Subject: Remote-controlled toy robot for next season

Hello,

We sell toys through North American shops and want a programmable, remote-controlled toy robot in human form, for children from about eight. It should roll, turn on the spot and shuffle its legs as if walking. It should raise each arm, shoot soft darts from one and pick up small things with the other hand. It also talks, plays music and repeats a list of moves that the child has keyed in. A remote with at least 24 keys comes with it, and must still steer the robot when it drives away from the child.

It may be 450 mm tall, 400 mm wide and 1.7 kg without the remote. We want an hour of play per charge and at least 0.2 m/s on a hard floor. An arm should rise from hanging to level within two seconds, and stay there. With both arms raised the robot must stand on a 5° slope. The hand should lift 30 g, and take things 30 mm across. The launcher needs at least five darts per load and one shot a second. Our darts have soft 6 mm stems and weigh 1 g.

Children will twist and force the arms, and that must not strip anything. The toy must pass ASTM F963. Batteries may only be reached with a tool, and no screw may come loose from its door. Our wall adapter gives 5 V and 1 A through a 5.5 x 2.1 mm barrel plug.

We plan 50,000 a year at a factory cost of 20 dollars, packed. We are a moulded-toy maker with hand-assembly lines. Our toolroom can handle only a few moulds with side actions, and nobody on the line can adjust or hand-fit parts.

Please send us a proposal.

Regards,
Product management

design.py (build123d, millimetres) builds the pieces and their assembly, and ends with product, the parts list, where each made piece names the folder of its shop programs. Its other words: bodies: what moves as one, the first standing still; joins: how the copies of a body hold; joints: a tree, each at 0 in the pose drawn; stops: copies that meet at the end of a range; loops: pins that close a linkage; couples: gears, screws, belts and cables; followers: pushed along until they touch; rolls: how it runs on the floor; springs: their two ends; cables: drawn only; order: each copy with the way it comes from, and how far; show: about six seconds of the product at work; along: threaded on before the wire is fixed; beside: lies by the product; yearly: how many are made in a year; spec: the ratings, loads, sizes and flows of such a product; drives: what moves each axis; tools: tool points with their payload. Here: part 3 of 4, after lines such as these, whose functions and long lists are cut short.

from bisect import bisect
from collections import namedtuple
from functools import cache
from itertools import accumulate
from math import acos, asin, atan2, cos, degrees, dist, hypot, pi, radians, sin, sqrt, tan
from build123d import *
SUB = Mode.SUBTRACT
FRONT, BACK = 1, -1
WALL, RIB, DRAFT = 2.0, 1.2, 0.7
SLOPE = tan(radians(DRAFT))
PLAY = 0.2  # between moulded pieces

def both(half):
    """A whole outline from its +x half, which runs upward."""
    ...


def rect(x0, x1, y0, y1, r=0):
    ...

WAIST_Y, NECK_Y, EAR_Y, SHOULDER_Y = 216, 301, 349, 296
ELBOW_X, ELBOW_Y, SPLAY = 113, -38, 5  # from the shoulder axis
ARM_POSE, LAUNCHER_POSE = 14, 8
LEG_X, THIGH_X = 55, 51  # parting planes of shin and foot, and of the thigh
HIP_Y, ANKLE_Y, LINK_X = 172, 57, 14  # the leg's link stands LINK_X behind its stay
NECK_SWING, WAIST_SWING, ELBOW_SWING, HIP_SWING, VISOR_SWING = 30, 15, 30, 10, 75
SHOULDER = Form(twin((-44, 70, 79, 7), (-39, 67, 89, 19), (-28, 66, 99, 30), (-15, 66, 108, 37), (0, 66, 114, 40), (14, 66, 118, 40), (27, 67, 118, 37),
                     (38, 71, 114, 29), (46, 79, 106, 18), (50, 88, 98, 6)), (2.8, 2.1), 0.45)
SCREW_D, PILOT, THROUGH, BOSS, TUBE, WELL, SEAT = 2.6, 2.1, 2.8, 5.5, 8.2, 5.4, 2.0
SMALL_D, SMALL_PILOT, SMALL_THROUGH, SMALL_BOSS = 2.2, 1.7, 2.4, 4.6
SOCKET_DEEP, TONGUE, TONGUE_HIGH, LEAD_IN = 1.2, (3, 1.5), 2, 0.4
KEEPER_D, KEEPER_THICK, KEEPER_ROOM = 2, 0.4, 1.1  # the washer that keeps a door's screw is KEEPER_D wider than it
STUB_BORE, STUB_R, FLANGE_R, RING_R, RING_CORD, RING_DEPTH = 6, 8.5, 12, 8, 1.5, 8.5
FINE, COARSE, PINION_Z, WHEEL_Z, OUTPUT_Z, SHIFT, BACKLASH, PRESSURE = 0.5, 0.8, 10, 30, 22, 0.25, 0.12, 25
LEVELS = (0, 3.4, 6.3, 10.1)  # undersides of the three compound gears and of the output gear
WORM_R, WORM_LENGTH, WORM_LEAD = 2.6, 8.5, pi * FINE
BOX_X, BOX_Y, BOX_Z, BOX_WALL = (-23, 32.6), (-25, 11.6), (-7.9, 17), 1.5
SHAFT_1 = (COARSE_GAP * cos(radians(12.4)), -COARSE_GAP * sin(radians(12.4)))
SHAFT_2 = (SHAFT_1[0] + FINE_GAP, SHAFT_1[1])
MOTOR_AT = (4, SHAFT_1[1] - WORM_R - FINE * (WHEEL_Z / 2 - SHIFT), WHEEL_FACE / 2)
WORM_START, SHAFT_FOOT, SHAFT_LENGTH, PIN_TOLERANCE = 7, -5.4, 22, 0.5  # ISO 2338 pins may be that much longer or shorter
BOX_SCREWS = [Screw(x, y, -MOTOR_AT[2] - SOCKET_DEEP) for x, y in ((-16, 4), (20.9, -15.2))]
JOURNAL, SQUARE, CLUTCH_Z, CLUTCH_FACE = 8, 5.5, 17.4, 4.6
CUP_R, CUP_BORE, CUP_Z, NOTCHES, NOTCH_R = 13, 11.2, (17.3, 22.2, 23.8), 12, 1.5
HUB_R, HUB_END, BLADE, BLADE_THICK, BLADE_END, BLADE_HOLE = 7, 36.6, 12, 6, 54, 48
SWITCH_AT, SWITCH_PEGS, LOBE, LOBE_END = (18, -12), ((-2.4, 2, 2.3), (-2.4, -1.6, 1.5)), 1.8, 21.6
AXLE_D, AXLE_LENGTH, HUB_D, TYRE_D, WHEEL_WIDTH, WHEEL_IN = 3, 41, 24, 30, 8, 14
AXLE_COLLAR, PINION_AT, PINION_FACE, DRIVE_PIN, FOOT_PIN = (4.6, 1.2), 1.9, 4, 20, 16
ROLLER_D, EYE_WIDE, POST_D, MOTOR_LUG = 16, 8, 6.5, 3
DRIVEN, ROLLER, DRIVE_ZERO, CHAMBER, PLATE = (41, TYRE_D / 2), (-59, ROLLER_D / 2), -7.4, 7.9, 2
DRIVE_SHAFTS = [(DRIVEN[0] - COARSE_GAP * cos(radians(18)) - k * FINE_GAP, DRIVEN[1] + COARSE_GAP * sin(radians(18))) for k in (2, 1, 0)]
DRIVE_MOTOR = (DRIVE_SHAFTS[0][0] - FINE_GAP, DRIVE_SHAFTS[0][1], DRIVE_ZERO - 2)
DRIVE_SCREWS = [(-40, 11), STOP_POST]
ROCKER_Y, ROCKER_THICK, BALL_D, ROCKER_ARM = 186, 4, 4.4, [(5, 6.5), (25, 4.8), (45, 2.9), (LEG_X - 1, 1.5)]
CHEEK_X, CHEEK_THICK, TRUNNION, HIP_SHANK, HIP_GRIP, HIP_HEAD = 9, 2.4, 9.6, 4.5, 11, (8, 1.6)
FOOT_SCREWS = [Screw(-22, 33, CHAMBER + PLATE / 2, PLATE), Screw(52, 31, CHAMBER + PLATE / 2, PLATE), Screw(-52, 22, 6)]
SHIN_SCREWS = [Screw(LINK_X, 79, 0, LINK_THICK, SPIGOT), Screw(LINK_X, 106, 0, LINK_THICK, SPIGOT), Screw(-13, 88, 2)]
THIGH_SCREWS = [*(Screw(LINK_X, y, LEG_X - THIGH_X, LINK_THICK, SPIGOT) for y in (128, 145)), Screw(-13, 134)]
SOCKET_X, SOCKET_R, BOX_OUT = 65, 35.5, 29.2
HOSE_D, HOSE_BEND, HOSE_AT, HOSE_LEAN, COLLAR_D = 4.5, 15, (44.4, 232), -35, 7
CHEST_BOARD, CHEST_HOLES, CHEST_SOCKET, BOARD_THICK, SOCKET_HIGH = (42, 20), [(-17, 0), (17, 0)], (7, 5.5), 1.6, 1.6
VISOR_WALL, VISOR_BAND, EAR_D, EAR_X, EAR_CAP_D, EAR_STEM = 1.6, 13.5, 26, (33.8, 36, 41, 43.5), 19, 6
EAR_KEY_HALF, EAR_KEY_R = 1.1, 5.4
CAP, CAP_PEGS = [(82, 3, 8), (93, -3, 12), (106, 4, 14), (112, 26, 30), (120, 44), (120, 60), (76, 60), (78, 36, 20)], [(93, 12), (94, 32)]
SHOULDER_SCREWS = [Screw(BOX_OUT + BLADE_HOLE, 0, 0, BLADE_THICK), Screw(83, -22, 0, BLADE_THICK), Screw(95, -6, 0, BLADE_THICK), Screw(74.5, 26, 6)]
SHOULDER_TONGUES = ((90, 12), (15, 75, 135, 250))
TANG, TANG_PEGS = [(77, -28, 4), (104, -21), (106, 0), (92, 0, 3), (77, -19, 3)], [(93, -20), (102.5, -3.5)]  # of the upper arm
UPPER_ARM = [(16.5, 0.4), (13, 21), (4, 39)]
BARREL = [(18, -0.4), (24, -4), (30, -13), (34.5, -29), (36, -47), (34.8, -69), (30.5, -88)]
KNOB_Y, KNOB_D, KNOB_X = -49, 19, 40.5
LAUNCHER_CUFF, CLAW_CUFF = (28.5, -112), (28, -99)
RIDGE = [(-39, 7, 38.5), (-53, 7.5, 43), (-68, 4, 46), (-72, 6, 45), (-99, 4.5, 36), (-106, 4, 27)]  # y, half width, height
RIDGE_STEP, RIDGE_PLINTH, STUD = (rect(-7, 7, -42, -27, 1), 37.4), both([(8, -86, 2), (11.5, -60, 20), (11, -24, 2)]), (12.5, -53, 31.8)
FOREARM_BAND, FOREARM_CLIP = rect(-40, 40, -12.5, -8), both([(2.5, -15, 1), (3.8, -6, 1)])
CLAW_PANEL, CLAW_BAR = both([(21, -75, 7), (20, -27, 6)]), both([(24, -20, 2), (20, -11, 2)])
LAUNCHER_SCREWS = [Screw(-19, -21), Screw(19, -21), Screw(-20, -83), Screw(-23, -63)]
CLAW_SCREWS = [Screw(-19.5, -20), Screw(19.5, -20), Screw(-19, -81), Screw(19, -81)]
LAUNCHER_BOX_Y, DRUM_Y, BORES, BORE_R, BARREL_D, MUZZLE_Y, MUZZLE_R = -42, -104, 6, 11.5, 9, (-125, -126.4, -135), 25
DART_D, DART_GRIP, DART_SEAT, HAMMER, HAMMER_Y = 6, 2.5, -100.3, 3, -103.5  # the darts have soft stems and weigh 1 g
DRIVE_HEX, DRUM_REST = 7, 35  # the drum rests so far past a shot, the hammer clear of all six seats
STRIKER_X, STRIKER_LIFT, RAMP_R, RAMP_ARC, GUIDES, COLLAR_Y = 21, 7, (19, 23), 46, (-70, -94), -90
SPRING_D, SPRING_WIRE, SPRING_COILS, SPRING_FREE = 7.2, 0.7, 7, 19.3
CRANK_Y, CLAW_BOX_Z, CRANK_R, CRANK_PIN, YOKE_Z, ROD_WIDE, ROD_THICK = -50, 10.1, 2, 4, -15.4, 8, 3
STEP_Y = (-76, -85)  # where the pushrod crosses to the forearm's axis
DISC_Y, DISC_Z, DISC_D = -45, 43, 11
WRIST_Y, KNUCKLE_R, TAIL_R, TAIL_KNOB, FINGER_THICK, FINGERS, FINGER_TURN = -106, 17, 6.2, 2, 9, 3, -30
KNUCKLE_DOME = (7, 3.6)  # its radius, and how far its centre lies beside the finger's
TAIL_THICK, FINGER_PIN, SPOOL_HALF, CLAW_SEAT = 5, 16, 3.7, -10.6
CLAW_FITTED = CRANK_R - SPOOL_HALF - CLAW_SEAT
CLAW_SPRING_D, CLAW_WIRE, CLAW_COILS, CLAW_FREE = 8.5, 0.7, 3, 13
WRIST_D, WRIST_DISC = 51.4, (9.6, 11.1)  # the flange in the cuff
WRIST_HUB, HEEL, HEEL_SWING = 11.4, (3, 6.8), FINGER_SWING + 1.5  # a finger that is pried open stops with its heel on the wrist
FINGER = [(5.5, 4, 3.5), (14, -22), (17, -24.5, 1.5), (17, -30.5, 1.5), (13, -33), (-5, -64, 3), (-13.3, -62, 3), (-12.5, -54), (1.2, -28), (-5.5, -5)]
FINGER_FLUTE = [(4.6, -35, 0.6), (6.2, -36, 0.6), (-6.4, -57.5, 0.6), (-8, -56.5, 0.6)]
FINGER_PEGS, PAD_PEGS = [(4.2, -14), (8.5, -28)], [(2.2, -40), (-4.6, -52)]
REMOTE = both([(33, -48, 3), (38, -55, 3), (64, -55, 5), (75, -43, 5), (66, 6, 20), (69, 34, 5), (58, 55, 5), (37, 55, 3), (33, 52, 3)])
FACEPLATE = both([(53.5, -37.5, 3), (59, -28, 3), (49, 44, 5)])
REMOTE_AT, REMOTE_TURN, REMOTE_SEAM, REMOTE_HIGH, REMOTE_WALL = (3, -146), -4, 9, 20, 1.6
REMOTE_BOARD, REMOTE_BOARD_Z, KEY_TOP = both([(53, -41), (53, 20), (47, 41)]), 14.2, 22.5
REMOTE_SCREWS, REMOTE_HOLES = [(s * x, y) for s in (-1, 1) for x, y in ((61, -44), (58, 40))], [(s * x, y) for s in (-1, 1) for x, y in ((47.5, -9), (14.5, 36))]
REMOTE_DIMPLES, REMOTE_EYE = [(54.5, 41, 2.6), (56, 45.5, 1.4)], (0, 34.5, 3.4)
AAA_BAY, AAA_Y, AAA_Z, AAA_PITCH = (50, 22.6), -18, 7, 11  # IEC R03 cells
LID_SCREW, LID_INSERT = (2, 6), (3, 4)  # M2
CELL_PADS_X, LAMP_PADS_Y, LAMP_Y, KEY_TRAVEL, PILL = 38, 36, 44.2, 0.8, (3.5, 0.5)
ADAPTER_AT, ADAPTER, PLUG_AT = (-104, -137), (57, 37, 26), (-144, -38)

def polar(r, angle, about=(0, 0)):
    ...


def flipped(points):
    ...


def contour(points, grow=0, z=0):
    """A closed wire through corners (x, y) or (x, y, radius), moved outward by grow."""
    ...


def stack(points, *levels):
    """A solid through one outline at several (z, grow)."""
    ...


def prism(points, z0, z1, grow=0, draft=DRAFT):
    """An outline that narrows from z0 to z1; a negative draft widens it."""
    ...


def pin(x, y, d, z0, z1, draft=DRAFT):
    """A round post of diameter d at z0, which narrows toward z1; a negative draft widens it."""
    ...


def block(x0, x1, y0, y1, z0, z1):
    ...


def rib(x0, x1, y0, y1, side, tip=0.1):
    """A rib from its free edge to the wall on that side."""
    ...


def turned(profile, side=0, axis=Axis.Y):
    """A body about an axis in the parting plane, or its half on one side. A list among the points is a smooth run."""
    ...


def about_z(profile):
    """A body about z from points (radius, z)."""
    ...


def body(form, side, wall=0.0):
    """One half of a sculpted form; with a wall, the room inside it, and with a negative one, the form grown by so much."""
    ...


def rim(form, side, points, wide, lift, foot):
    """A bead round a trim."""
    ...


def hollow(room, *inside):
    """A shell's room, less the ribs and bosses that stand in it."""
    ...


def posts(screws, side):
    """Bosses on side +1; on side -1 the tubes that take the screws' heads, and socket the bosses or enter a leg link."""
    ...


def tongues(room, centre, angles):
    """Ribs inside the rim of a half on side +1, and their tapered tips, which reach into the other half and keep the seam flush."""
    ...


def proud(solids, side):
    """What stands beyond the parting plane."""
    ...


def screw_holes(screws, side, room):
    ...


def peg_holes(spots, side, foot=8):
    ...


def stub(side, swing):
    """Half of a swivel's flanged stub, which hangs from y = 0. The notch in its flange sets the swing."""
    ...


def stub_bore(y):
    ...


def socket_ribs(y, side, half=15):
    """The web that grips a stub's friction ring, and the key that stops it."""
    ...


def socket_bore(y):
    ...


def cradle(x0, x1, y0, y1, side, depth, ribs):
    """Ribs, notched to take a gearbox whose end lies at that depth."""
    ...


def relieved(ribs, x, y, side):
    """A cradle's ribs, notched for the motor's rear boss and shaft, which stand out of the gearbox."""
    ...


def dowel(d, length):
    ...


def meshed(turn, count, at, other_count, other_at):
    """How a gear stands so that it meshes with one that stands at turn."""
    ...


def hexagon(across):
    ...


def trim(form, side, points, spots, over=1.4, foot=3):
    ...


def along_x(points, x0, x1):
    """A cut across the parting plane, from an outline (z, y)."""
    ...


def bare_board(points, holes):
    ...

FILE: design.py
def make_ear_cap():
    """Drawn along z, which points out of the head."""
    r, rim = EAR_CAP_D / 2, EAR_X[1] + 1.6
    with BuildPart() as cap:
        add(about_z([(0, EAR_X[3] - 1.6), (2, EAR_X[3] - 1.6), (r - 2.6, EAR_X[3] - 2.2), (r - 2.5, rim), (r, rim), [(r - 0.1, EAR_X[3] - 1.5), (r / 2, EAR_X[3] - 0.4), (1, EAR_X[3])], (0, EAR_X[3])]))
        add([pin(0, 0, EAR_STEM + 0.15, EAR_X[3] - 1.2, 29, 0.5), prism(rect(-EAR_KEY_R, 0, -EAR_KEY_HALF, EAR_KEY_HALF), EAR_X[3] - 1.4, 29, 0.06, 0.5)])
        add(pin(0, 0, 3, 28, EAR_X[3] - 1.8, 0.6), mode=SUB)
    return cap.part


# ---------------------------------------------------------------- shoulders and upper arms: drawn for the left, from the shoulder axis
ELBOW = Pos(ELBOW_X, ELBOW_Y) * Rot(0, 0, SPLAY)


def bullet(side, wall=0.0):
    """The upper arm's round body."""
    (r0, y0), (r1, y1), (r2, y2) = UPPER_ARM
    return ELBOW * turned([(0, wall - (2 if wall < 0 else 0)), [(r0 - wall, y0 + wall - (2 if wall < 0 else 0)), (r1 - wall, y1), (r2 - wall, y2 - wall)], (0, y2 - wall + 0.3)], side)


def shoulder_skin(side, wall=0.0):
    return body(SHOULDER, side, wall)


def shoulder_notches(side):
    return [bullet(0, -0.3).rotate(Axis(ELBOW.position, ELBOW.y_axis.direction), 90 * side), block(60, 72, -BLADE / 2 - 0.05, BLADE / 2 + 0.05, -BLADE_THICK / 2 - 0.05, BLADE_THICK / 2 + 0.05)]


def brace(a, b, side):
    """A rib from one boss to the next."""
    return Pos(a.x, a.y) * Rot(0, 0, degrees(atan2(b.y - a.y, b.x - a.x))) * rib(0, dist(a[:2], b[:2]), -0.5, 0.5, side, BLADE_THICK / 2 + 1)


def blade_ribs(side):
    """They bear on the hub's blade along both edges, and take the twist of a forced arm; on side -1 they run into the screw's tube."""
    inner = BLADE / 2 - (1.6 if side > 0 else 2)
    return [rib(72.5, BOX_OUT + BLADE_END, s * inner, s * BLADE / 2, side, BLADE_THICK / 2 + 0.05) for s in (-1, 1)]


def shoulder_half(side):
    room, bosses = shoulder_skin(side, WALL), posts(SHOULDER_SCREWS, side)
    ribs, tips = tongues(room, *SHOULDER_TONGUES) if side > 0 else ([], [])
    with BuildPart() as shoulder:
        add([shoulder_skin(side), rim(SHOULDER, side, CAP, 2.4, 0.8, -1)])
        add(hollow(room, *bosses, *ribs, *blade_ribs(side), *(brace(SHOULDER_SCREWS[k], SHOULDER_SCREWS[(k + 1) % 3], side) for k in range(3))), mode=SUB)
        add([*proud(bosses, side), *tips])
        add([*screw_holes(SHOULDER_SCREWS, side, room), *shoulder_notches(side), *peg_holes(CAP_PEGS, side, 20)], mode=SUB)
    return shoulder.part


def make_left_shoulder_front():
    return shoulder_half(FRONT)


def make_left_shoulder_back():
    return shoulder_half(BACK)


def make_right_shoulder_front():
    return mirror(shoulder_half(FRONT), Plane.YZ)


def make_right_shoulder_back():
    return mirror(shoulder_half(BACK), Plane.YZ)


def make_cap_a():
    """Half a shoulder cap: left front, and right back."""
    return trim(SHOULDER, FRONT, CAP, CAP_PEGS, foot=-1)


def make_cap_b():
    return trim(SHOULDER, BACK, CAP, CAP_PEGS, foot=-1)


def upper_arm_half(side):
    """Side +1 has two pegs, which are pressed into the other half."""
    with BuildPart() as arm:
        add([bullet(side), prism(TANG, 0, side * BLADE_THICK / 2)])
        add(bullet(side, 1.8), mode=SUB)
        add(ELBOW * stub(side, ELBOW_SWING))
        add([ELBOW * stub_bore(0), *(pin(s.x, s.y, THROUGH, -4, 4, 0) for s in SHOULDER_SCREWS[1:3])], mode=SUB)
        if side > 0:
            add([peg for at in TANG_PEGS for peg in (pin(*at, 2.55, 1, -1.5, 0), pin(*at, 2.55, -1.5, -1.5 - LEAD_IN, 45))])
        else:
            add([pin(*at, 2.5, 1, -4, 0) for at in TANG_PEGS], mode=SUB)
    return arm.part


def make_upper_arm_a():
    """Left front, and right back."""
    return upper_arm_half(FRONT)


def make_upper_arm_b():
    return upper_arm_half(BACK)


# ---------------------------------------------------------------- forearms, from the elbow
def inset(points, wall):
    """A profile moved inward."""
    out = []
    for k, (r, y) in enumerate(points):
        (r0, y0), (r1, y1) = points[max(k - 1, 0)], points[min(k + 1, len(points) - 1)]
        out.append((r + wall * (y1 - y0) / hypot(r1 - r0, y1 - y0), y - wall * (r1 - r0) / hypot(r1 - r0, y1 - y0)))
    return out


def barrel(side, cuff, wall):
    """A forearm's body, cuff and side knobs."""
    (r, end), curve, knob = cuff, inset(BARREL, wall), Axis((0, KNOB_Y, 0), (1, 0, 0))
    shape = turned([(0, 0.3 - wall), curve, (r - wall, curve[-1][1] - 1.5), (r - wall, end + 0.6 + wall), (0, end - 0.3 + wall)], side)
    knobs = [turned([(s * 30, KNOB_Y), (s * 30, KNOB_Y + KNOB_D / 2 + 1 - wall), (s * (KNOB_X - 1.5 - wall * 0.7), KNOB_Y + KNOB_D / 2 - wall), (s * (KNOB_X - 0.3 - wall), KNOB_Y + KNOB_D / 2 - 1.5 - wall),
                     (s * (KNOB_X - wall), KNOB_Y)], side, knob) for s in (-1, 1)]
    return shape.fuse(*knobs)


def barrel_band(side, points, lift, grow=0):
    """A field that stands out from a forearm's body."""
    curve = inset(BARREL, -lift)
    return turned([(0, curve[0][1]), curve, (0, curve[-1][1])], side) & prism(points, -side, side * 60, grow)


def forearm_notches(side, cuff, bore, outer):
    mouth = Solid.make_cylinder(bore, 5, Plane((0, cuff[1] - 2, 0), x_dir=(0, 0, -side), z_dir=(0, 1, 0)))
    return [socket_bore(0), mouth, Solid.make_cylinder(COLLAR_D / 2, 8, Plane((outer * (KNOB_X - 5), KNOB_Y, 0), x_dir=(0, 0, -side), z_dir=(outer, 0, 0)))]


def web(y, side, bore):
    """A wall across a forearm, below y, with a round hole."""
    return rib(-40, 40, y - 1.6, y, side, 0) - Solid.make_cylinder(bore, 6, Plane((0, y - 4, 0), x_dir=(0, 0, -side), z_dir=(0, 1, 0)))

def ridge(wall):
    """The launcher's spine, which carries its lamp."""
    rows = [(y - wall if k == 0 else y + wall * 1.5 if k == len(RIDGE) - 1 else y, half - wall, top - wall * 1.1 + (wall * 1.5 if k == len(RIDGE) - 1 else 0)) for k, (y, half, top) in enumerate(RIDGE)]
    lean = lambda k: 0.3 if k == 0 else 0
    return Solid.make_loft([Wire.make_polygon([(-half - 0.25 * (top - 18), y + lean(k), 18), (half + 0.25 * (top - 18), y + lean(k), 18), (half, y, top), (-half, y, top)])
                            for k, (y, half, top) in enumerate(rows)], ruled=True)


def launcher_skin(side, wall=0.0):
    (outline, top), shape = RIDGE_STEP, barrel(side, LAUNCHER_CUFF, wall)
    return shape.fuse(ridge(wall), prism(outline, top - wall, 25, -wall, -8)) if side > 0 else shape


def stud(s):
    """A ball beside the spine, and the fairing that runs out from it."""
    x, y, z = STUD
    return [Pos(s * x, y, z) * Solid.make_sphere(4.4, angle1=-20), Solid.make_cone(4, 1.5, 13, Plane((s * x, y, z), x_dir=(-2 * s, 0, -3), z_dir=(3 * s, 0, -2)))]


def launcher_notches(side):
    return forearm_notches(side, LAUNCHER_CUFF, MUZZLE_R + PLAY, -1)


def launcher_half(side):
    room, bosses = launcher_skin(side, WALL), posts(LAUNCHER_SCREWS, side)
    x0, x1, y0, y1 = -BOX_Y[1], -BOX_Y[0], LAUNCHER_BOX_Y - BOX_Z[1], LAUNCHER_BOX_Y - BOX_Z[0]
    seat = cradle(x0, x1, y0, y1, side, BOX_X[1] if side > 0 else -BOX_X[0],
                  [*(rib(x0 - 3, x1 + 3, y, y + RIB, side, 10) for y in (y0 + 5, y1 - 10)), rib(2, 2 + RIB, y0 - 3, y1 + 3, side, 25 if side > 0 else 15)])
    if side < 0:
        seat = relieved(seat, -MOTOR_AT[1], LAUNCHER_BOX_Y - MOTOR_AT[2], side)
    slot = block(STRIKER_X - 2.15, STRIKER_X + 2.15, -100, -60, -1.65, 1.65)
    webs = [web(GUIDES[0], side, HUB_R + 0.15) - slot - block(-31, -25, -75, -65, -3, 3), web(GUIDES[1], side, 16) - slot]
    with BuildPart() as forearm:
        add(launcher_skin(side))
        add(barrel_band(side, FOREARM_BAND, 0.7))
        add(barrel_band(side, FOREARM_CLIP, 2.5))
        if side > 0:
            add(barrel_band(side, RIDGE_PLINTH, 0.9))
            add([*stud(-1), *stud(1)])
        add(hollow(room, *bosses, *socket_ribs(0, side, 30), *seat, *webs), mode=SUB)
        add(proud(bosses, side))
        add([*screw_holes(LAUNCHER_SCREWS, side, room), *launcher_notches(side)], mode=SUB)
        if side > 0:
            add(prism(rect(-3.9, 3.9, -88.5, -77, 3), 30, 60, draft=-DRAFT), mode=SUB)
    return forearm.part


def make_launcher_front():
    return launcher_half(FRONT)


def make_launcher_back():
    return launcher_half(BACK)


def lamp_socket(top):
    return about_z([(2.58, top - 6.5), (3.6, top - 6.5), (3.66, top + 0.3), (2.52, top + 0.3)])


def make_launcher_lens():
    with BuildPart() as lens:
        add(stack(both([(2.5, -14), (5, -7), (5.5, 10)]), (0, 0), (0.8, -0.02), (1.3, -0.5)))
        add(lamp_socket(0))
    return lens.part


def make_muzzle_ring():
    """Bonded to the drum; it runs in the mouth of the cuff."""
    top, bend, low = DRUM_Y - 2, LAUNCHER_CUFF[1] - 5, MUZZLE_Y[0]
    with BuildPart() as ring:
        add(about_z([(MUZZLE_R - 1.6, top), (MUZZLE_R, top), (MUZZLE_R - 0.12, bend), (23, low), (18, low), (18, low + 1.5), (21.7, low + 1.5), (MUZZLE_R - 1.72, bend)]))
    return ring.part


def bores():
    return [polar(BORE_R, 360 * k / BORES) for k in range(BORES)]


def make_muzzle_plate():
    """Bonded to the face of the muzzle ring; the barrels pass it with play."""
    top, low, _ = MUZZLE_Y
    with BuildPart() as plate:
        with BuildSketch(Plane.XY.offset(low)):
            Circle(22)
            with Locations(*bores()):
                Circle(BARREL_D / 2 + PLAY, mode=SUB)
            Circle(WELL / 2 + 0.5, mode=SUB)
        extrude(amount=top - low)
    return plate.part


def ramp():
    """Lifts the striker, and drops it as a bore comes under the hammer."""
    cliff, (inner, outer) = -5.5, RAMP_R
    wall = Solid.revolve(Face(Wire.make_polygon([(inner - 0.1, 0, -0.5), (outer, 0, -0.5), (outer - 0.1, 0, STRIKER_LIFT), (inner, 0, STRIKER_LIFT)])), RAMP_ARC + 2, Axis.Z)
    foot, top = (Vector(*polar(STRIKER_X, a), z) for a, z in ((2, 0), (RAMP_ARC, STRIKER_LIFT)))
    slope = Plane(foot, z_dir=Vector(*polar(1, RAMP_ARC / 2 + 1), 0).cross(top - foot))
    drop = Plane(Vector(*polar(STRIKER_X, RAMP_ARC + 1.9), 0), z_dir=(*polar(1, RAMP_ARC + 91.9), 2 * SLOPE))
    return wall.split(slope, Keep.BOTTOM).split(drop, Keep.BOTTOM).rotate(Axis.Z, cliff - RAMP_ARC - 2).translate((0, 0, DRUM_Y))


def dart_bore():
    """A barrel is clear of the dart, and widens toward the muzzle; only its last millimetres grip the tail, which stops on the seat."""
    r, grip, end = DART_D / 2, DART_SEAT - DART_GRIP, MUZZLE_Y[2] - 1
    return about_z([(0, DART_SEAT), (r - 0.08, DART_SEAT), (r - 0.06, grip + 0.6), (r + 0.1, grip), (r + 0.1 + (grip - end) * tan(radians(0.55)), end), (0, end)])


def hammer_track(grow=0):
    """The hammer runs through all six seats."""
    half, top = HAMMER / 2 + 0.35 + grow, DART_SEAT + 3
    return about_z([(BORE_R - half, DRUM_Y - grow), (BORE_R + half, DRUM_Y - grow), (BORE_R + half + 0.3, top), (BORE_R - half - 0.3, top)])


def make_drum():
    """Six barrels; z is the forearm's y. The hammer drives a dart further than its seat grips it."""
    floor, top = DRUM_Y + SEAT, DRUM_Y + 12
    with BuildPart() as drum:
        add([pin(0, 0, 2 * MUZZLE_R - 0.4, DRUM_Y, DRUM_Y - 2, 0), pin(0, 0, 2 * MUZZLE_R - 3.4, DRUM_Y - 1, DRUM_Y - 3.5) - pin(0, 0, 2 * MUZZLE_R - 6, DRUM_Y - 2, DRUM_Y - 4, -DRAFT)])
        add([pin(*at, BARREL_D + 0.4, DRUM_Y - 1, MUZZLE_Y[2], 0.5) for at in bores()])
        add([pin(*at, BARREL_D, DRUM_Y - 1, DART_SEAT + 1.6) - hammer_track() for at in bores()])
        add([ramp().rotate(Axis.Z, 360 * k / BORES) for k in range(BORES)])
        add(pin(0, 0, DRIVE_HEX + 4, top, DRUM_Y - 1, -0.5))
        add([prism(hexagon(DRIVE_HEX), floor, top + 1, 0.06, -0.5), pin(0, 0, THROUGH, floor + 1, DRUM_Y - 1, 0), pin(0, 0, WELL, DRUM_Y, DRUM_Y - 3, -DRAFT), *(Pos(*at) * dart_bore() for at in bores())], mode=SUB)
    return drum.part


def make_striker():
    """Its toe rides the drum's ramps, and leaves them by a square edge; its hammer falls on the tail of a dart. Without the drum it lies on the lower guide, and its spring is slack."""
    x, top, inner, outer = STRIKER_X, GUIDES[0] + 3, BORE_R - HAMMER / 2, BORE_R + HAMMER / 2
    with BuildPart() as striker:
        add(along_x([(-1.5, top), (-1.5, DRUM_Y + 1.2), (-0.2, DRUM_Y + 0.06), (1.5, DRUM_Y + 0.1), (1.5, top)], x - 2, x + 2))
        add(stack([(x + 4, COLLAR_Y), (inner, COLLAR_Y), (inner, HAMMER_Y), (outer, HAMMER_Y), (outer, COLLAR_Y - 3), (x + 4, COLLAR_Y - 3)], (-1.9, -0.03), (0, 0), (1.9, -0.03)))
        add(stack(rect(x - 4, x + 4, COLLAR_Y - 1.6, COLLAR_Y + 0.05), (-4, -0.05), (0, 0), (4, -0.05)))
    return striker.part


def spring_length():
    return GUIDES[0] - 1.65 - COLLAR_Y - 0.05


def coil(outer, wire, length):
    with BuildPart() as spring:
        with BuildSketch():
            Circle(outer / 2)
            Circle(outer / 2 - wire, mode=SUB)
        extrude(amount=length)
    return spring.part


def make_striker_spring():
    return coil(SPRING_D, SPRING_WIRE, spring_length())


def claw_skin(side, wall=0.0):
    boss = Pos(0, DISC_Y) * about_z([(0, 28), (13.5 - wall, 28), (11.5 - wall, 37 - wall / 2), (8 - wall / 2, DISC_Z - 1 - wall * 0.8), (7 - wall / 2, DISC_Z - wall), (0, DISC_Z - wall)])
    return barrel(side, CLAW_CUFF, wall).fuse(boss) if side > 0 else barrel(side, CLAW_CUFF, wall)


def claw_notches(side):
    return forearm_notches(side, CLAW_CUFF, 24.8, 1)


def claw_half(side):
    room, bosses = claw_skin(side, WALL), posts(CLAW_SCREWS, side)
    x0, x1, y0, y1, floor = *BOX_Y, CRANK_Y + BOX_X[0], CRANK_Y + BOX_X[1], CLAW_BOX_Z - BOX_Z[0]
    if side > 0:
        ribs = cradle(x0, x1, y0, y1, side, floor, [*(rib(x0 - 3, x1 + 3, y, y + RIB, side, 5) for y in (CRANK_Y - 14, CRANK_Y + 17)), rib(-6.6, -5.4, y0 - 3, CRANK_Y - 8, side, 5),
                                                    rib(-6.6, -5.4, CRANK_Y + 22, y1 + 3, side, 5)])
    else:
        lid, under, wide = BOX_Z[1] - CLAW_BOX_Z + 0.05, -YOKE_Z + ROD_THICK / 2 + PLAY, ROD_WIDE / 2 + 0.15
        ribs = [rib(-22, -17, CRANK_Y - 11, CRANK_Y - 9.8, side, lid), rib(-2, 6, CRANK_Y + 20, CRANK_Y + 21.2, side, lid), rib(6, 11, CRANK_Y - 21, CRANK_Y - 19.8, side, lid),
                *(rib(s * 5.4, s * 6.6, CRANK_Y - 7, CRANK_Y + 7, side, under) for s in (-1, 1)),
                *(rib(s * 9.5, s * 10.7, CRANK_Y - 4, CRANK_Y + 4, side, CUP_Z[2] - CLAW_BOX_Z + 0.3) for s in (-1, 1)),  # the crank lies on them
                *(rib(s * 10, s * (CUP_R + 1.8), CRANK_Y - RIB / 2, CRANK_Y + RIB / 2, side, LOBE_END + 0.3 - CLAW_BOX_Z) - pin(0, CRANK_Y, 2 * CUP_R + 0.2, CLAW_BOX_Z - CUP_Z[2] - 0.3, 0, -8) for s in (-1, 1)),  # and between these
                rib(-7, 11, CRANK_Y - 21, CRANK_Y - 19.8, side, 13) - block(-wide, wide, -80, -60, 0, -under)]
    guide = web(-90, side, 0.5) - block(-ROD_WIDE / 2 - 0.15, ROD_WIDE / 2 + 0.15, -95, -85, -ROD_THICK / 2 - 0.15, ROD_THICK / 2 + 0.15)
    with BuildPart() as forearm:
        add(claw_skin(side))
        add(barrel_band(side, FOREARM_BAND, 0.7))
        add(barrel_band(side, FOREARM_CLIP, 2.5))
        if side > 0:
            add(barrel_band(side, CLAW_BAR, 1.4))
            add(barrel_band(side, CLAW_PANEL, 0.7, 2.5))
            add(barrel_band(side, CLAW_PANEL, 1.5))
            add(turned([(0, -90.5), (CLAW_CUFF[0] + 1, -90.5), (CLAW_CUFF[0] + 1, -98), (0, -98)], side) & prism(both([(11, -97.5), (7, -91)]), 10, 60))
        add(hollow(room, *bosses, *socket_ribs(0, side, 30), *ribs, guide, rib(-1.5, 1.5, -98, -91, side, 23.6), *(rib(s * 12, s * 13.4, -94.55, -91, side, 5) for s in (-1, 1))), mode=SUB)
        add(proud(bosses, side))
        add([*screw_holes(CLAW_SCREWS, side, room), *claw_notches(side)], mode=SUB)
        if side > 0:
            add(pin(0, DISC_Y, 7.38, 35, 50, 0), mode=SUB)
    return forearm.part


def make_claw_front():
    return claw_half(FRONT)


def make_claw_back():
    return claw_half(BACK)


def make_disc_lens():
    with BuildPart() as lens:
        add([about_z([(0, 0), (DISC_D / 2, 0), [(DISC_D / 2, 0.9), (3, 1.5), (0.8, 1.7)], (0, 1.7)]), lamp_socket(0)])
    return lens.part


def make_pushrod():
    """Drawn at the top of its stroke: a yoke for the crank pin, and a shoulder and guide pin for the spool."""
    y, end, t, w = CRANK_Y + CRANK_R, WRIST_Y + CRANK_R + SPOOL_HALF, ROD_THICK / 2, ROD_WIDE / 2
    with BuildPart() as rod:
        with BuildSketch(Plane.XY.offset(YOKE_Z - t)):
            add(Face(contour(both([(w, STEP_Y[0]), (w, y - 7), (8, y - 5, 1), (8, y + 5, 1.5)]))))
            with Locations((0, y)):
                SlotCenterToCenter(2 * CRANK_R + 1, CRANK_PIN + PLAY, mode=SUB)
        extrude(amount=ROD_THICK, dir=(0, 0, 1))
        add(along_x([(YOKE_Z - t, STEP_Y[0]), (YOKE_Z + t, STEP_Y[0] + 2), (t, STEP_Y[1] + 2), (t, end), (-t, end), (-t, STEP_Y[1])], -w, w))
        add(turned([(0, end + 1), (t - 0.1, end + 1), (t - 0.1, end - 8.5), (t - 0.6, end - 9), (0, end - 9)]))
    return rod.part


def make_spool():
    """Takes the fingers' tails in its groove. The pushrod presses it down to open them; the spring below shuts them, and gives way to what they grip."""
    spigot, bore = CLAW_SPRING_D / 2 - CLAW_WIRE - 0.3, ROD_THICK / 2
    flange = [(3, TAIL_KNOB + 0.07), (8.5, TAIL_KNOB + 0.15), (8.5, SPOOL_HALF - 0.2), (CLAW_SPRING_D / 2, SPOOL_HALF)]
    with BuildPart() as spool:
        add(about_z([(bore, SPOOL_HALF), *reversed(flange), *((r, -z) for r, z in flange), (spigot, -SPOOL_HALF), (spigot, -SPOOL_HALF - 1.5), (spigot - 0.5, -SPOOL_HALF - 2), (bore, -SPOOL_HALF - 2)]))
    return spool.part


def make_claw_spring():
    return coil(CLAW_SPRING_D, CLAW_WIRE, CLAW_FITTED)


# ---------------------------------------------------------------- wrist and fingers: z up the forearm, from the finger pins
def round_wrist(*solids, turn=0):
    return [s.rotate(Axis.Z, FINGER_TURN + turn + 360 * k / FINGERS) for k in range(FINGERS) for s in solids]


def wrist_lug(points, s):
    """A cheek beside a finger, from an outline (radius, z)."""
    faces, top = sorted((s * (FINGER_THICK / 2 + 0.15), s * (FINGER_THICK / 2 + 3.7))), max(p[1] for p in points)
    return Solid.extrude(Face(contour(points)), (0, 0, 20)).rotate(Axis.X, 90).translate((0, 10, 0)) & prism(rect(0, 30, *faces), top + 1, top - 12)


def knuckle(s, up):
    """The dome on a cheek, round the end of a finger's pin; on the wrist's top it runs up to the flange."""
    r, y = KNUCKLE_DOME
    dome = pin(KNUCKLE_R, s * y, 2 * r, 1, WRIST_DISC[1] - 1, -DRAFT) if up else Pos(KNUCKLE_R, s * y, 1) * Solid.make_sphere(r, angle2=0).rotate(Axis.Z, -s * 90)
    return dome & block(0, 30, s * (FINGER_THICK / 2 + 3), s * 20, -10, 20)


def tail_slot(z0, z1):
    return prism(rect(7, 14, -TAIL_THICK / 2 - 0.35, TAIL_THICK / 2 + 0.35), z0, z1)


def make_wrist_top():
    low, high = WRIST_DISC
    with BuildPart() as wrist:
        add([pin(0, 0, WRIST_D, high, low, 0), pin(0, 0, 22.4, high - 1, 1)])
        add(round_wrist(*(wrist_lug([(7, 1), (KNUCKLE_R + 6, 1), (KNUCKLE_R + 6.15, high - 1), (7, high - 1)], s) for s in (-1, 1))))
        add(round_wrist(knuckle(-1, True), knuckle(1, True)))
        add(round_wrist(prism(rect(9.5, WRIST_HUB, -FINGER_THICK / 2 - 1, FINGER_THICK / 2 + 1), 1, high - 1, draft=-0.5)))
        add(round_wrist(prism(rect(10, 16.2, -2.6, 2.6, 2), 1, high - 1, draft=-DRAFT), turn=60))
        add([pin(0, 0, 18.5, 0, high + 1, 1), *round_wrist(tail_slot(0, 5.5)), *round_wrist(pin(13.6, 0, SMALL_PILOT + 0.05, 0, high + 1, 0.6), turn=60),
             *(block(-1.9, 1.9, s * 23.4, s * 27, low - 1, high + 1) for s in (-1, 1))], mode=SUB)
    return wrist.part


def wrist_slots():
    """For the fingers' tails and pins."""
    seat = Solid.extrude(Face(contour(rect(KNUCKLE_R - 1.1, KNUCKLE_R + 1.1, -1.1, 3, 0.9))), (0, 0, 23)).rotate(Axis.X, 90).translate((0, 11.5, 0))
    return round_wrist(tail_slot(2, -5.4), seat)


def make_wrist_bottom():
    with BuildPart() as wrist:
        add(about_z([(9.2, 1), (11.1, 1), [(10.9, -7), (7.5, -11), (2, -12.5)], (0, -12.5), (0, CLAW_SEAT), [(CLAW_SPRING_D / 2 + 0.15, CLAW_SEAT), (7.1, -9.2), (9, -6.8)]]))
        add(round_wrist(*(wrist_lug([(7, 1), (KNUCKLE_R + 6, 1), (KNUCKLE_R + 5.9, -6, 5.8), (KNUCKLE_R - 4, -6, 3), (7, -4)], s) - pin(0, 0, 19.6, 2, -8, 0) for s in (-1, 1))))
        add([*round_wrist(knuckle(-1, False), knuckle(1, False)), *round_wrist(pin(13.6, 0, 6.6, 1, -1), turn=60)])
        add([*wrist_slots(), *round_wrist(pin(13.6, 0, SMALL_THROUGH, -2, 2, 0), turn=60)], mode=SUB)
    return wrist.part


def finger_pocket(side, grow=0):
    return prism([(-3.6, -6, 1), (5.8, -5, 1), (13.5, -27, 2), (-5.6, -60.5, 1), (-10.9, -58, 1), (3.2, -28)], -side, side * (FINGER_THICK / 2 - 1.4 + grow), grow)


def pad_slot(side):
    return prism([(3.5, -29), (-1, -27), (-15, -54), (-9.5, -56)], -side, side * 1.8)


def finger_half(side):
    """x outward, y up, from the pin. Side +1 has the pegs."""
    t, knob, x = FINGER_THICK / 2, (TAIL_R - KNUCKLE_R, CRANK_R), WRIST_HUB + 0.05 - KNUCKLE_R
    low, high = (polar(hypot(x, y), degrees(atan2(y, x)) - HEEL_SWING) for y in HEEL)
    with BuildPart() as finger:
        add(stack([low, high, (0.5, high[1], 1.5), *FINGER], (0, 0), (side * (t - 1.2), -0.06), (side * t, -1.1)))
        with BuildSketch():
            with Locations(knob):
                Circle(TAIL_KNOB)
            Polygon((knob[0], knob[1] - 1.1), (-3, -1.8), (-3, 2.8), (knob[0], knob[1] + 1.1), align=None)
        extrude(amount=side * TAIL_THICK / 2)
        add([finger_pocket(side), pad_slot(side)], mode=SUB)
        add([*(pin(*at, 4.2, 0, side * (t - 1), 0) for at in FINGER_PEGS), *(pin(*at, 2, 0, side * (t - 1), 0) for at in PAD_PEGS)])
        add([pin(0, 0, 1.98, -9, 9, 0), pin(*FINGER_PEGS[1], 8.4, side * (t - 0.4), side * (t + 1), 0) - pin(*FINGER_PEGS[1], 6, 0, side * (t + 2), 0)], mode=SUB)
        add([pin(*FINGER_PEGS[1], 2, side * (t - 0.6), side * (t + 1), -3), prism(FINGER_FLUTE, side * (t - 0.35), side * (t + 1), draft=-3)], mode=SUB)
        add([pin(*at, 1.9, 0.5, -2.4, 0) for at in FINGER_PEGS] if side > 0 else [pin(*at, 1.95, 1, -2.7, 0) for at in FINGER_PEGS], mode=Mode.ADD if side > 0 else SUB)
    return finger.part


def make_finger_a():
    return finger_half(1)


def make_finger_b():
    return finger_half(-1)


def make_finger_pin():
    """Knurled for its finger; its ends turn in the wrist."""
    return dowel(2, FINGER_PIN)


def make_finger_pad():
    edge = [Vector(-6.5, -30.5) + Vector(-8.2, -22.5) * (k / 14) + Vector(1.1, -0.3) * (k % 2) for k in range(15)]
    with BuildPart() as pad:
        with BuildSketch(Plane.XY.offset(-1.75)):
            add(Face(contour([(0.5, -28.2), (3.1, -29.8), (4.8, -40), (-3.8, -55), (-9.6, -55.4), *((p.X, p.Y) for p in reversed(edge))])))
            with Locations(*PAD_PEGS):
                Circle(1, mode=SUB)
        extrude(amount=3.5, dir=(0, 0, 1))
    return pad.part


# ---------------------------------------------------------------- remote control: z up
def keys():
    """The outlines of the 27 keys, each with its centre."""
    bar_key, stop_key = rect(-7, 7, -3.2, 3.2, 1.5), both([(6, -3.2, 1), (9, 3.2, 1)])
    up, down = both([(5.5, -3.8, 1), (12, 2.5, 1), (10.5, 4.2, 1)]), both([(10.5, -4.2, 1), (12, -2.5, 1), (5.5, 3.8, 1)])
    turn = [(-3.6, -5, 1), (1.5, -10, 1), (3.6, -8, 1), (3.6, 8, 1), (1.5, 10, 1), (-3.6, 5, 1)]
    half = [((34, 30), up), ((34, 3.5), down), ((34, 16.7), rect(-5.2, 5.2, -6, 6, 1.5)), ((45, 16.7), turn), ((23, 16.7), flipped(turn)), ((33, -9), bar_key), ((9, -10), bar_key),
            *(((x, -21), bar_key) for x in (25, 41.5)), *(((x, -31), bar_key) for x in (8.3, 25, 41.5))]
    middle = [((0, 24), both([(10, -4, 1), (11.5, -1, 1), (8, 4.5, 1)])), ((0, 11.5), both([(0, -6.5, 2), (9.5, -1.5, 1), (9.5, 4.5, 1)])), ((0, -21), stop_key)]
    return [((x, y), [(x + p[0], y + p[1], *p[2:]) for p in points]) for (x, y), points in [*half, *(((-x, y), flipped(points)) for (x, y), points in half), *middle]]


def remote_half(end, wall=0.0):
    way, bevel = (1, 2.6) if end > REMOTE_SEAM else (-1, 6)
    return stack(REMOTE, (REMOTE_SEAM - way * bool(wall), -wall), (end - way * (bevel + wall / 2), -0.25 - wall), (end - way * wall, -bevel - wall / 2))


def lamp_window():
    return Solid.make_cylinder(2.53, 9, Plane((0, LAMP_Y + 1, REMOTE_SEAM), x_dir=(1, 0, 0), z_dir=(0, 1, 0)))


def lamp_cradle(end):
    return prism(rect(-5, 5, LAMP_Y + 2.8, LAMP_Y + 4), REMOTE_SEAM, end, draft=-DRAFT)


def make_remote_top():
    plate, board = REMOTE_HIGH - 1.5, REMOTE_BOARD_Z + BOARD_THICK
    with BuildPart() as top:
        add(remote_half(REMOTE_HIGH))
        add(hollow(remote_half(REMOTE_HIGH, REMOTE_WALL), prism(FACEPLATE, plate - 1.4, REMOTE_HIGH, 1.5, 0), lamp_cradle(REMOTE_HIGH),
                   *(pin(*at, SMALL_BOSS, REMOTE_SEAM, REMOTE_HIGH, -DRAFT) for at in REMOTE_SCREWS)), mode=SUB)
        add([pin(*at, SMALL_BOSS, REMOTE_SEAM - SOCKET_DEEP, REMOTE_SEAM, -DRAFT) for at in REMOTE_SCREWS])
        add([prism(FACEPLATE, plate, REMOTE_HIGH + 1, 0.1, -1), prism(both([(51.5, -36), (55.5, -27), (51.5, 10), (47, 42)]), board, REMOTE_HIGH, draft=-1)], mode=SUB)
        add([*(pin(*at, SMALL_PILOT + 0.05, REMOTE_SEAM - 2, REMOTE_HIGH - REMOTE_WALL, 0.6) for at in REMOTE_SCREWS), lamp_window()], mode=SUB)
        add([pin(s * x, y, d, REMOTE_HIGH - 0.4, REMOTE_HIGH + 1, -3) for x, y, d in REMOTE_DIMPLES for s in (-1, 1)], mode=SUB)
    return top.part


def make_faceplate():
    plate, board = REMOTE_HIGH - 1.5, REMOTE_BOARD_Z + BOARD_THICK
    with BuildPart() as face:
        add(prism(FACEPLATE, plate, REMOTE_HIGH))
        add([post for at in REMOTE_HOLES for post in (pin(*at, 3.8, board, plate + 0.5, 0), pin(*at, SMALL_THROUGH - PLAY, board, REMOTE_BOARD_Z + 0.1, 0))])
        add([*(prism(points, plate - 1, REMOTE_HIGH + 1, 0.3, 0) for _, points in keys()), pin(*REMOTE_EYE, REMOTE_HIGH - 0.4, REMOTE_HIGH + 1, -3)], mode=SUB)
    return face.part


def key_room(points, grow=0):
    """The hollow under a key, inside its skirt."""
    return Pos(0, 0, REMOTE_BOARD_Z + BOARD_THICK) * stack(points, (-1, 0.5 + grow), (0.8, 0.4 + grow), (1.6 + grow, -0.4))


def make_key_mat():
    """Each key stands on a thin skirt, which folds until the carbon pill under it bridges two pads; the mat is moulded over the pills."""
    board = REMOTE_BOARD_Z + BOARD_THICK
    with BuildPart() as mat:
        add(prism(both([(50.5, -35.5), (50.5, 20), (47, 39)]), board, board + 1, draft=0))
        add([stack(points, (board + 0.9, 0.95), (board + 1.85, 0), (KEY_TOP - 0.5, -0.1), (KEY_TOP, -0.5)) for _, points in keys()])
        add([*(key_room(points) for _, points in keys()), *(pin(*at, 3.9, board - 1, board + 2, 0) for at in REMOTE_HOLES)], mode=SUB)
        add([pin(*at, 4.6, board + 2, board + KEY_TRAVEL + PLAY, 5) - pin(*at, PILL[0], board, board + KEY_TRAVEL + PILL[1], 0) for at, _ in keys()])
    return mat.part


def make_pill():
    with BuildPart() as pill:
        add(pin(0, 0, PILL[0], 0, PILL[1], 0))
    return pill.part


def pill_places():
    return [Pos(*at, REMOTE_BOARD_Z + BOARD_THICK + KEY_TRAVEL) for at, _ in keys()]


def make_remote_board():
    return bare_board(REMOTE_BOARD, REMOTE_HOLES)


def aaa_bay(grow=0):
    return prism(rect(-AAA_BAY[0] / 2, AAA_BAY[0] / 2, AAA_Y - AAA_BAY[1] / 2, AAA_Y + AAA_BAY[1] / 2), AAA_Z + 5.3 + grow, -1, grow, -0.5)


def lid_seat(grow=0):
    return prism(rect(-AAA_BAY[0] / 2 - 8, AAA_BAY[0] / 2 + 8, AAA_Y - AAA_BAY[1] / 2 - 2, AAA_Y + AAA_BAY[1] / 2 + 2, 2), 1.5 + grow, -1, grow, -2)


def lid_screws():
    return [(s * (AAA_BAY[0] / 2 + 4.6), AAA_Y) for s in (-1, 1)]


def make_remote_bottom():
    with BuildPart() as bottom:
        add(remote_half(0))
        add(hollow(remote_half(0, REMOTE_WALL), aaa_bay(1.2), lid_seat(1.3), lamp_cradle(0),
                   *(pin(*at, 7.4, REMOTE_SEAM, 0, -DRAFT) for at in REMOTE_SCREWS), *(pin(*at, 7.2, 8.4, 0, -DRAFT) for at in lid_screws())), mode=SUB)
        add(aaa_bay(1.2) & block(-50, 50, -50, 50, 5, 20))
        add([pin(*at, 4.4, REMOTE_BOARD_Z, 1, -DRAFT) - pin(*at, 2.4, REMOTE_BOARD_Z + 1, REMOTE_WALL, 0.6) for at in REMOTE_HOLES])  # they clamp the board, and take the keys' push
        add([aaa_bay(), lid_seat(), lamp_window(), *(pin(*at, 4.7, REMOTE_SEAM - SOCKET_DEEP - 1.6, -1, -DRAFT) for at in REMOTE_SCREWS), *(pin(*at, SMALL_THROUGH, 0, 10, 0) for at in REMOTE_SCREWS),
             *(pin(*at, SMALL_BOSS + PLAY, REMOTE_SEAM - SOCKET_DEEP, REMOTE_SEAM + 1, -DRAFT) for at in REMOTE_SCREWS),
             *(pin(*at, LID_INSERT[0], 0, 9, 0) for at in lid_screws()), *(pin(*at, LID_SCREW[0] + KEEPER_D + 0.3, 1.5 + KEEPER_ROOM, 0, -DRAFT) for at in lid_screws()),
             *(block(s * 23.4, s * 25, y - 1.5, y + 1.5, 11, 15) for s in (-1, 1) for y in (AAA_Y - AAA_PITCH / 2, AAA_Y + AAA_PITCH / 2))], mode=SUB)
    return bottom.part


def make_remote_lid():
    with BuildPart() as lid:
        add(prism(rect(-AAA_BAY[0] / 2 - 8, AAA_BAY[0] / 2 + 8, AAA_Y - AAA_BAY[1] / 2 - 2, AAA_Y + AAA_BAY[1] / 2 + 2, 2), 1.5, 0, -0.15))
        add([about_z([(0, -0.1), (2.2, -0.1), (1.1, 1), (1.1, 2), (0, 2)]).translate((*at, 0)) for at in lid_screws()], mode=SUB)
    return lid.part


def flat_screw(d, length):
    with BuildPart() as screw:
        add(about_z([(0, -length), (d / 2 - 0.2, -length), (d / 2, 0.2 - length), (d / 2, -d / 2), (d, 0), (0, 0)]))
        Box(d, 0.22 * d, 0.8 * d, mode=SUB)
        Box(0.22 * d, d, 0.8 * d, mode=SUB)
    return screw.part


def make_insert():
    with BuildPart() as insert:
        add(pin(0, 0, LID_INSERT[0], 0, -LID_INSERT[1], 0) - pin(0, 0, LID_SCREW[0], 1, -9, 0))
    return insert.part


def make_aaa_cell():
    with BuildPart() as cell:
        add(about_z([(0, 0), (4.75, 0), (5.15, 0.5), (5.15, 42.6), (4.75, 43.1), (1.85, 43.1), (1.85, 44.3), (0, 44.3)]))
    return cell.part


def contact(out, tip):
    """A cell contact: a plate with a tag, and a pip or a conical spring along z."""
    with BuildPart() as plate:
        add([block(-4.5, 4.5, -4.5, 5.2, 0, 0.4), block(-1.53, 1.53, 5, 7, 0, 0.4), about_z([(0, 0), (3.2, 0), (tip, out), (0, out)])])
    return plate.part


def make_plus_contact():
    return contact(1, 2)


def make_minus_contact():
    return contact(AAA_BAY[0] - 44.3 - 1, 2)


def make_adapter():
    (long, wide, high) = ADAPTER
    with BuildPart() as adapter:
        add(stack([(-long / 2, -wide / 2 + 4, 6), (long / 2, -wide / 2, 7), (long / 2, wide / 2, 7), (-long / 2, wide / 2 - 4, 6)], (0, -5), (4, -1.5), (12, 0), (high - 2, 0), (high, -1.5)))
        add([Solid.extrude(Face(contour(rect(14, 20.35, high - 1, high + 16, 2))), (0, 0, 1.5)).rotate(Axis.X, 90).translate((0, y + 0.75, 0)) for y in (-6.35, 6.35)])
        add(Solid.make_cone(4.5, 2.5, 13, Plane((-long / 2 + 1, 4, 15), z_dir=(-1, 0, 0))))
        add(Solid.make_cylinder(1.55, 20, Plane((17.2, -10, high + 12.5), z_dir=(0, 1, 0))), mode=SUB)
    return adapter.part


def make_plug():
    with BuildPart() as plug:
        add(about_z([(0, -22), (2.5, -22), (3.5, -15), (6.5, -14.5), (6.5, 14), (2.75, 14.5), (2.75, 24), (0, 24)]))
    return plug.part


# ---------------------------------------------------------------- where every copy stands, and in what order it goes in
places, bodies = {}, {"pelvis": []}
joints, couples, drives, followers, loops, stops, wheels, joins, order = ([] for _ in range(9))
X, Y, Z = Vector(1, 0, 0), Vector(0, 1, 0), Vector(0, 0, 1)
UPRIGHT, SIDEWAYS, OVER = Location(Plane.XZ), Location(Plane.YZ), Rot(180, 0, 0)
ARM = Pos(0, 0, SHOULDER_Y) * Rot(-ARM_POSE, 0, 0) * UPRIGHT
HANDS = {-1: "right", 1: "left"}


def frame(origin, x_dir, z_dir):
    return Location(Plane(origin, x_dir=x_dir, z_dir=z_dir))


def spot(base, *point):
    return [round(v, 3) for v in (base * Pos(*point)).position]


def way(base, direction):
    return [round(v, 5) for v in (base * Pos(direction)).position - base.position]


def copy(piece, link, place):
    places.setdefault(piece, []).append(place)
    bodies.setdefault(link, []).append(name := f"{piece}-{len(places[piece])}")
    return name


class Bench:
    """A group of pieces that is built aside, in the frame of its link."""

    def __init__(self, name, link, base):
        self.name, self.link, self.base, self.steps = name, link, base, []

    def step(self, names, source, travel=40):
        self.steps.append({"put": names, "from": way(self.base, source), "travel": travel} if self.steps else {"put": names})

    def put(self, piece, place=Pos(), source=Z, travel=40, link=None):
        self.step([name := copy(piece, link or self.link, self.base * place)], source, travel)
        return name

    def several(self, piece, spots, source=Z, travel=40):
        self.step(names := [copy(piece, self.link, self.base * place) for place in spots], source, travel)
        return names

    def unit(self, fixed, moving, link, place, source=Z, travel=40):
        """The two parts of a bought unit."""
        self.step(names := [copy(fixed, self.link, self.base * place), copy(moving, link, self.base * place)], source, travel)
        return names

    def take(self, other, source=Z, travel=60):
        order.append({"group": other.name, "steps": other.steps})
        self.step(["@" + other.name], source, travel)

    def screw(self, screws, flip=1, up=1):
        for more in sorted({s.gap + s.spigot for s in screws}):
            self.several(f"Screw {8 + more}", [Pos(flip * s.x, s.y, up * (s.level - s.gap / 2 - s.spigot - SEAT)) * Rot(90 + 90 * up, 0, 0) for s in screws if s.gap + s.spigot == more], -up * Z, 75)

    def door(self, piece, screw, washer, spots, head, inside):
        """A battery door, with its screws kept in it by washers; it comes from -z."""
        group = Bench(piece.lower(), self.link, self.base)
        group.put(piece)
        screws = group.several(screw, [Pos(*at, head) * OVER for at in spots], -Z, 15)
        joins.extend([*pair, "press"] for pair in zip(group.several(washer, [Pos(*at, inside + 0.1) for at in spots], Z, 10), screws))
        self.take(group, -Z, 15)

    def hose_end(self, place, shell):
        """The screws of two shells squeeze its collar between them."""
        group = Bench(f"{self.name}, hose end {len(places.get('Hose collar', [])) + 1}", self.link, self.base * place)
        joins.extend([[collar := group.put("Hose collar"), group.put("Hose ferrule", Pos(), -Z, 8), "crimp"], [collar, shell, "clamp"]])
        self.take(group, Z, 40)

    def trimmed(self, shell, trims, side, place=Pos()):
        """A shell with its trims pegged and solvent-bonded on, as a group of its own."""
        group = Bench(f"{self.name}, {shell.lower()}", self.link, self.base)
        group.shell = group.put(shell)
        joins.extend([group.put(piece, place, side * Z, 15), group.shell, "glue"] for piece in trims)
        return group


def hinge(name, on, moves, base, at, axis, span=None, **more):
    joints.append({"name": name, "type": "hinge", "on": on, "moves": moves, "at": spot(base, *at), "axis": way(base, axis), **({"range": span} if span else {}), **more})


def slide(name, on, moves, base, at, axis, span, **more):
    joints.append({"name": name, "type": "slide", "on": on, "moves": moves, "at": spot(base, *at), "axis": way(base, axis), "range": span, **more})


def gear_turns(turn, output, shafts):
    """How the three compound gears stand, from the motor's end, when the output gear stands at turn."""
    last = meshed(turn, OUTPUT_Z, output, PINION_Z, shafts[2])
    second = meshed(last, WHEEL_Z, shafts[2], PINION_Z, shafts[1])
    return meshed(second, WHEEL_Z, shafts[1], PINION_Z, shafts[0]), second, last

def gear_train(bench, joint, shafts, turns, zero):
    """Puts the three compound gears on their shafts, each on a hinge of its own."""
    gears = []
    for k, (piece, at, turn, level) in enumerate(zip(("Fine gear", "Fine gear", "Last gear"), shafts, turns, LEVELS), 1):
        gears.append(bench.put(piece, Pos(*at, zero + level) * Rot(0, 0, turn), Z, 25, f"{joint} gear {k}"))
        hinge(f"{joint} gear {k}", bench.link, f"{joint} gear {k}", bench.base, (*at, zero + level), Z)
    return gears


def couple_train(joint, gears, output, first, sense, ratio):
    couples.append({"follows": f"{joint} gear 3", "drive": joint, "ratio": -sense * OUTPUT_Z / PINION_Z, "between": [gears[2], output]})
    couples.extend({"follows": f"{joint} gear {k}", "drive": f"{joint} gear {k + 1}", "ratio": -WHEEL_Z / PINION_Z, "between": [gears[k - 1], gears[k]]} for k in (2, 1))
    couples.append({"follows": f"{joint} rotor", "drive": f"{joint} gear 1", "ratio": ratio, "between": [first, gears[0]]})


def motor(joint, link, base, piece, place, rating):
    """A motor with its worm or pinion pressed on."""
    bench = Bench(f"{joint} motor", link, base)
    can, shaft = bench.unit("Motor", "Motor shaft", f"{joint} rotor", Pos())
    joins.append([first := bench.put(piece, place, Z, 12, f"{joint} rotor"), shaft, "press"])
    hinge(f"{joint} rotor", link, f"{joint} rotor", base, (0, 0, 0), Z)
    drives.append({"joint": joint, "by": [can, shaft], **rating})
    return bench, first


def worm_gearbox(joint, link, moved, base, turn, sense=1):
    bench, shafts = Bench(f"{joint} gearbox", link, base), (SHAFT_1, SHAFT_2, SHAFT_1)
    turns = gear_turns(turn, (0, 0), shafts)
    tooth = SHAFT_1[0] + FINE * WHEEL_Z / 2 * radians((turns[0] + 90 + 180 / WHEEL_Z) % (360 / WHEEL_Z) - 180 / WHEEL_Z)
    case = bench.put("Gear case")
    for piece, at in (("Gear shaft", SHAFT_1), ("Drive shaft", SHAFT_2), ("Gear shaft", (0, 0))):
        joins.append([bench.put(piece, Pos(*at, SHAFT_FOOT), Z, 25), case, "press"])
    drive, worm = motor(joint, link, base * frame(MOTOR_AT, Y, X), "Worm", Pos(0, 0, WORM_START - MOTOR_AT[0]) * Rot(0, 0, 360 * (WORM_START - tooth) / WORM_LEAD),
                        {"rated": 0.23, "peak": 0.41, "speed": 96})
    bench.take(drive, Z, 30)
    gears = gear_train(bench, joint, shafts, turns, 0)
    output = bench.put("Output gear", Pos(0, 0, LEVELS[3]) * Rot(0, 0, turn), Z, 15, moved)
    lid = bench.put("Gear lid", travel=25)
    bench.screw(BOX_SCREWS, up=-1)
    switch, leaf = bench.unit("Home switch", "Home switch leaf", f"{joint} switch", Pos(*SWITCH_AT, BOX_Z[1]), Z, 10)
    hinge(f"{joint} switch", link, f"{joint} switch", base, (CUP_R + 1.85, SWITCH_AT[1] + 4.05, BOX_Z[1] + 2.7), -Z, [0, 13])  # the leaf bends about its root
    bench.works = lambda cam: followers.append({"joint": f"{joint} switch", "between": [leaf, cam], "toward": -1})
    joins.append([switch, lid, "glue"])
    joins.append([bench.put("Clutch", Pos(0, 0, CLUTCH_Z) * Rot(0, 0, turn), Z, 10, moved), output, "press"])
    couple_train(joint, gears, output, worm, sense, -WHEEL_Z)
    bench.hub = base * Rot(0, 0, turn) * frame((0, 0, 0), Z, X)
    return bench


def wheel_drive(hand, base):
    joint, bench = f"{hand} wheels", Bench(f"{hand} wheel drive", f"{hand} foot", base)
    turns = gear_turns(0, DRIVEN, DRIVE_SHAFTS)
    bench.case = bench.put("Drive case")
    bench.several("Drive shaft", [Pos(*at, -DRIVE_PIN / 2) for at in DRIVE_SHAFTS], Z, 25)
    turn = meshed(turns[0], WHEEL_Z, DRIVE_SHAFTS[0], PINION_Z, DRIVE_MOTOR[:2])
    drive, pinion = motor(joint, bench.link, base * Pos(*DRIVE_MOTOR) * Rot(0, 0, 90), "Pinion", Pos(0, 0, PINION_AT) * Rot(0, 0, turn - 90),
                          {"rated": 0.03, "peak": 0.06, "speed": 960})  # the peak is where the bridge limits the current
    bench.take(drive, Z, 50)
    gears = gear_train(bench, joint, DRIVE_SHAFTS, turns, DRIVE_ZERO)
    axle = Bench(f"{hand} driven axle", joint, base)
    driven = axle.put("Axle", Pos(*DRIVEN))
    joins.append([output := axle.put("Axle gear", Pos(*DRIVEN, DRIVE_ZERO + LEVELS[3]), Z, 25), driven, "press"])
    bench.take(axle, Z, 40)
    bench.several("Ankle pin", [Pos(x, ANKLE_Y, -FOOT_PIN / 2) for x in (0, LINK_X)], Z, 15)
    bench.put("Roller pin", Pos(*ROLLER, -FOOT_PIN / 2), Z, 15)
    bench.roller = bench.put("Roller", Pos(*ROLLER), Z, 20, f"{hand} roller")
    bench.link_bar = bench.put("Leg link", Pos(LINK_X, 0), Z, 30, f"{hand} leg")
    bench.stay = bench.put("Leg stay", Pos(), Z, 30, f"{hand} stay")
    bench.put("Drive lid", travel=35)
    bench.several("Screw 8", [Pos(*at, CHAMBER + PLATE) for at in DRIVE_SCREWS], Z, 20)
    bench.tyres = []
    for s in (-1, 1):
        out = Rot(90 - 90 * s, 0, 0) * Pos(0, 0, WHEEL_IN)
        joins.append([wheel := bench.put("Wheel", Pos(*DRIVEN) * out, s * Z, 12, joint), driven, "press"])
        bench.tyres.append(bench.put("Tyre", Pos(*DRIVEN) * out, s * Z, 12, joint))
        joins.append([bench.tyres[-1], wheel, "press"])
    hinge(joint, bench.link, joint, base, (*DRIVEN, 0), Z)
    hinge(f"{hand} roller", bench.link, f"{hand} roller", base, (*ROLLER, 0), Z)
    couple_train(joint, gears, output, pinion, 1, -WHEEL_Z / PINION_Z)
    return bench


def leg(s):
    hand, base = HANDS[s], Pos(s * LEG_X, 0, 0) * SIDEWAYS
    bench = Bench(f"{hand} leg", f"{hand} foot", base)
    hinge(f"{hand} hip", "pelvis", f"{hand} leg", base, (LINK_X, HIP_Y, 0), -Z, [-HIP_SWING, HIP_SWING], holds_by="load")
    hinge(f"{hand} ankle", f"{hand} leg", f"{hand} foot", base, (LINK_X, ANKLE_Y, 0), Z, [-HIP_SWING, HIP_SWING])
    hinge(f"{hand} stay", "pelvis", f"{hand} stay", base, (0, HIP_Y, 0), -Z, [-HIP_SWING, HIP_SWING])
    loops.append({"between": [f"{hand} stay", f"{hand} foot"], "at": spot(base, 0, ANKLE_Y, 0), "axis": way(base, Z)})
    slip = Vector(0, LEG_X, -s * (ROCKER_Y - HIP_Y)).normalized()  # the ball creeps up and inward in its slot
    loops.append({"type": "slot", "between": [f"{hand} stay", "rocker"], "at": spot(base, 0, ROCKER_Y, 0), "axis": way(base, X.cross(slip)), "along": way(base, slip)})
    bench.take(drive := wheel_drive(hand, base))
    bench.put("Sole", Rot(-90, 0, 0), -Y, 20)
    bench.put("Shin boss half", link=f"{hand} leg")
    bench.put("Shin screw half", Pos(), -Z, 50, f"{hand} leg")
    bench.link = f"{hand} leg"
    bench.screw(SHIN_SCREWS)
    bench.link = f"{hand} foot"
    bench.take(bench.trimmed("Foot boss half", ["Instep band A"], 1), Z)
    bench.take(bench.trimmed("Foot screw half", ["Instep band B"], -1), -Z, 70)
    bench.screw(FOOT_SCREWS)
    bench.link, bench.base = f"{hand} leg", Pos(s * THIGH_X, 0, 0) * SIDEWAYS
    bench.put(f"{hand.title()} thigh inner", Pos(), -s * Z, 45)
    cheek = bench.put("Hip cheek", Pos(LINK_X / 2, 0, s * (CHEEK_X - THIGH_X)) * Rot(0, 90 - 90 * s, 0), -s * Z, 40, "pelvis")
    for x in (0, LINK_X):
        joins.append([bench.put("Hip pin", Pos(x, HIP_Y, s * (LEG_X - THIGH_X + EYE_WIDE / 2 + PLAY)) * Rot(0, 90 - 90 * s, 0), s * Z, 20, "pelvis"), cheek, "press"])
    bench.take(bench.trimmed(f"{hand.title()} thigh outer", [f"{hand.title()} hip trim"], s), s * Z, 40)
    bench.screw(THIGH_SCREWS, up=s)
    stops.extend({"joint": f"{hand} hip", "at": end, "between": [tail, drive.case]} for end, tail in ((-HIP_SWING, drive.stay), (HIP_SWING, drive.link_bar)))
    wheels.extend([[f"{hand} wheels", *drive.tyres], [f"{hand} roller", drive.roller]])
    return bench


def friction_ring(bench, base, link=None):
    return bench.put("Friction ring", base * Pos(0, -RING_DEPTH) * Rot(90, 0, 0), Vector(way(base, -Y)), 8, link)
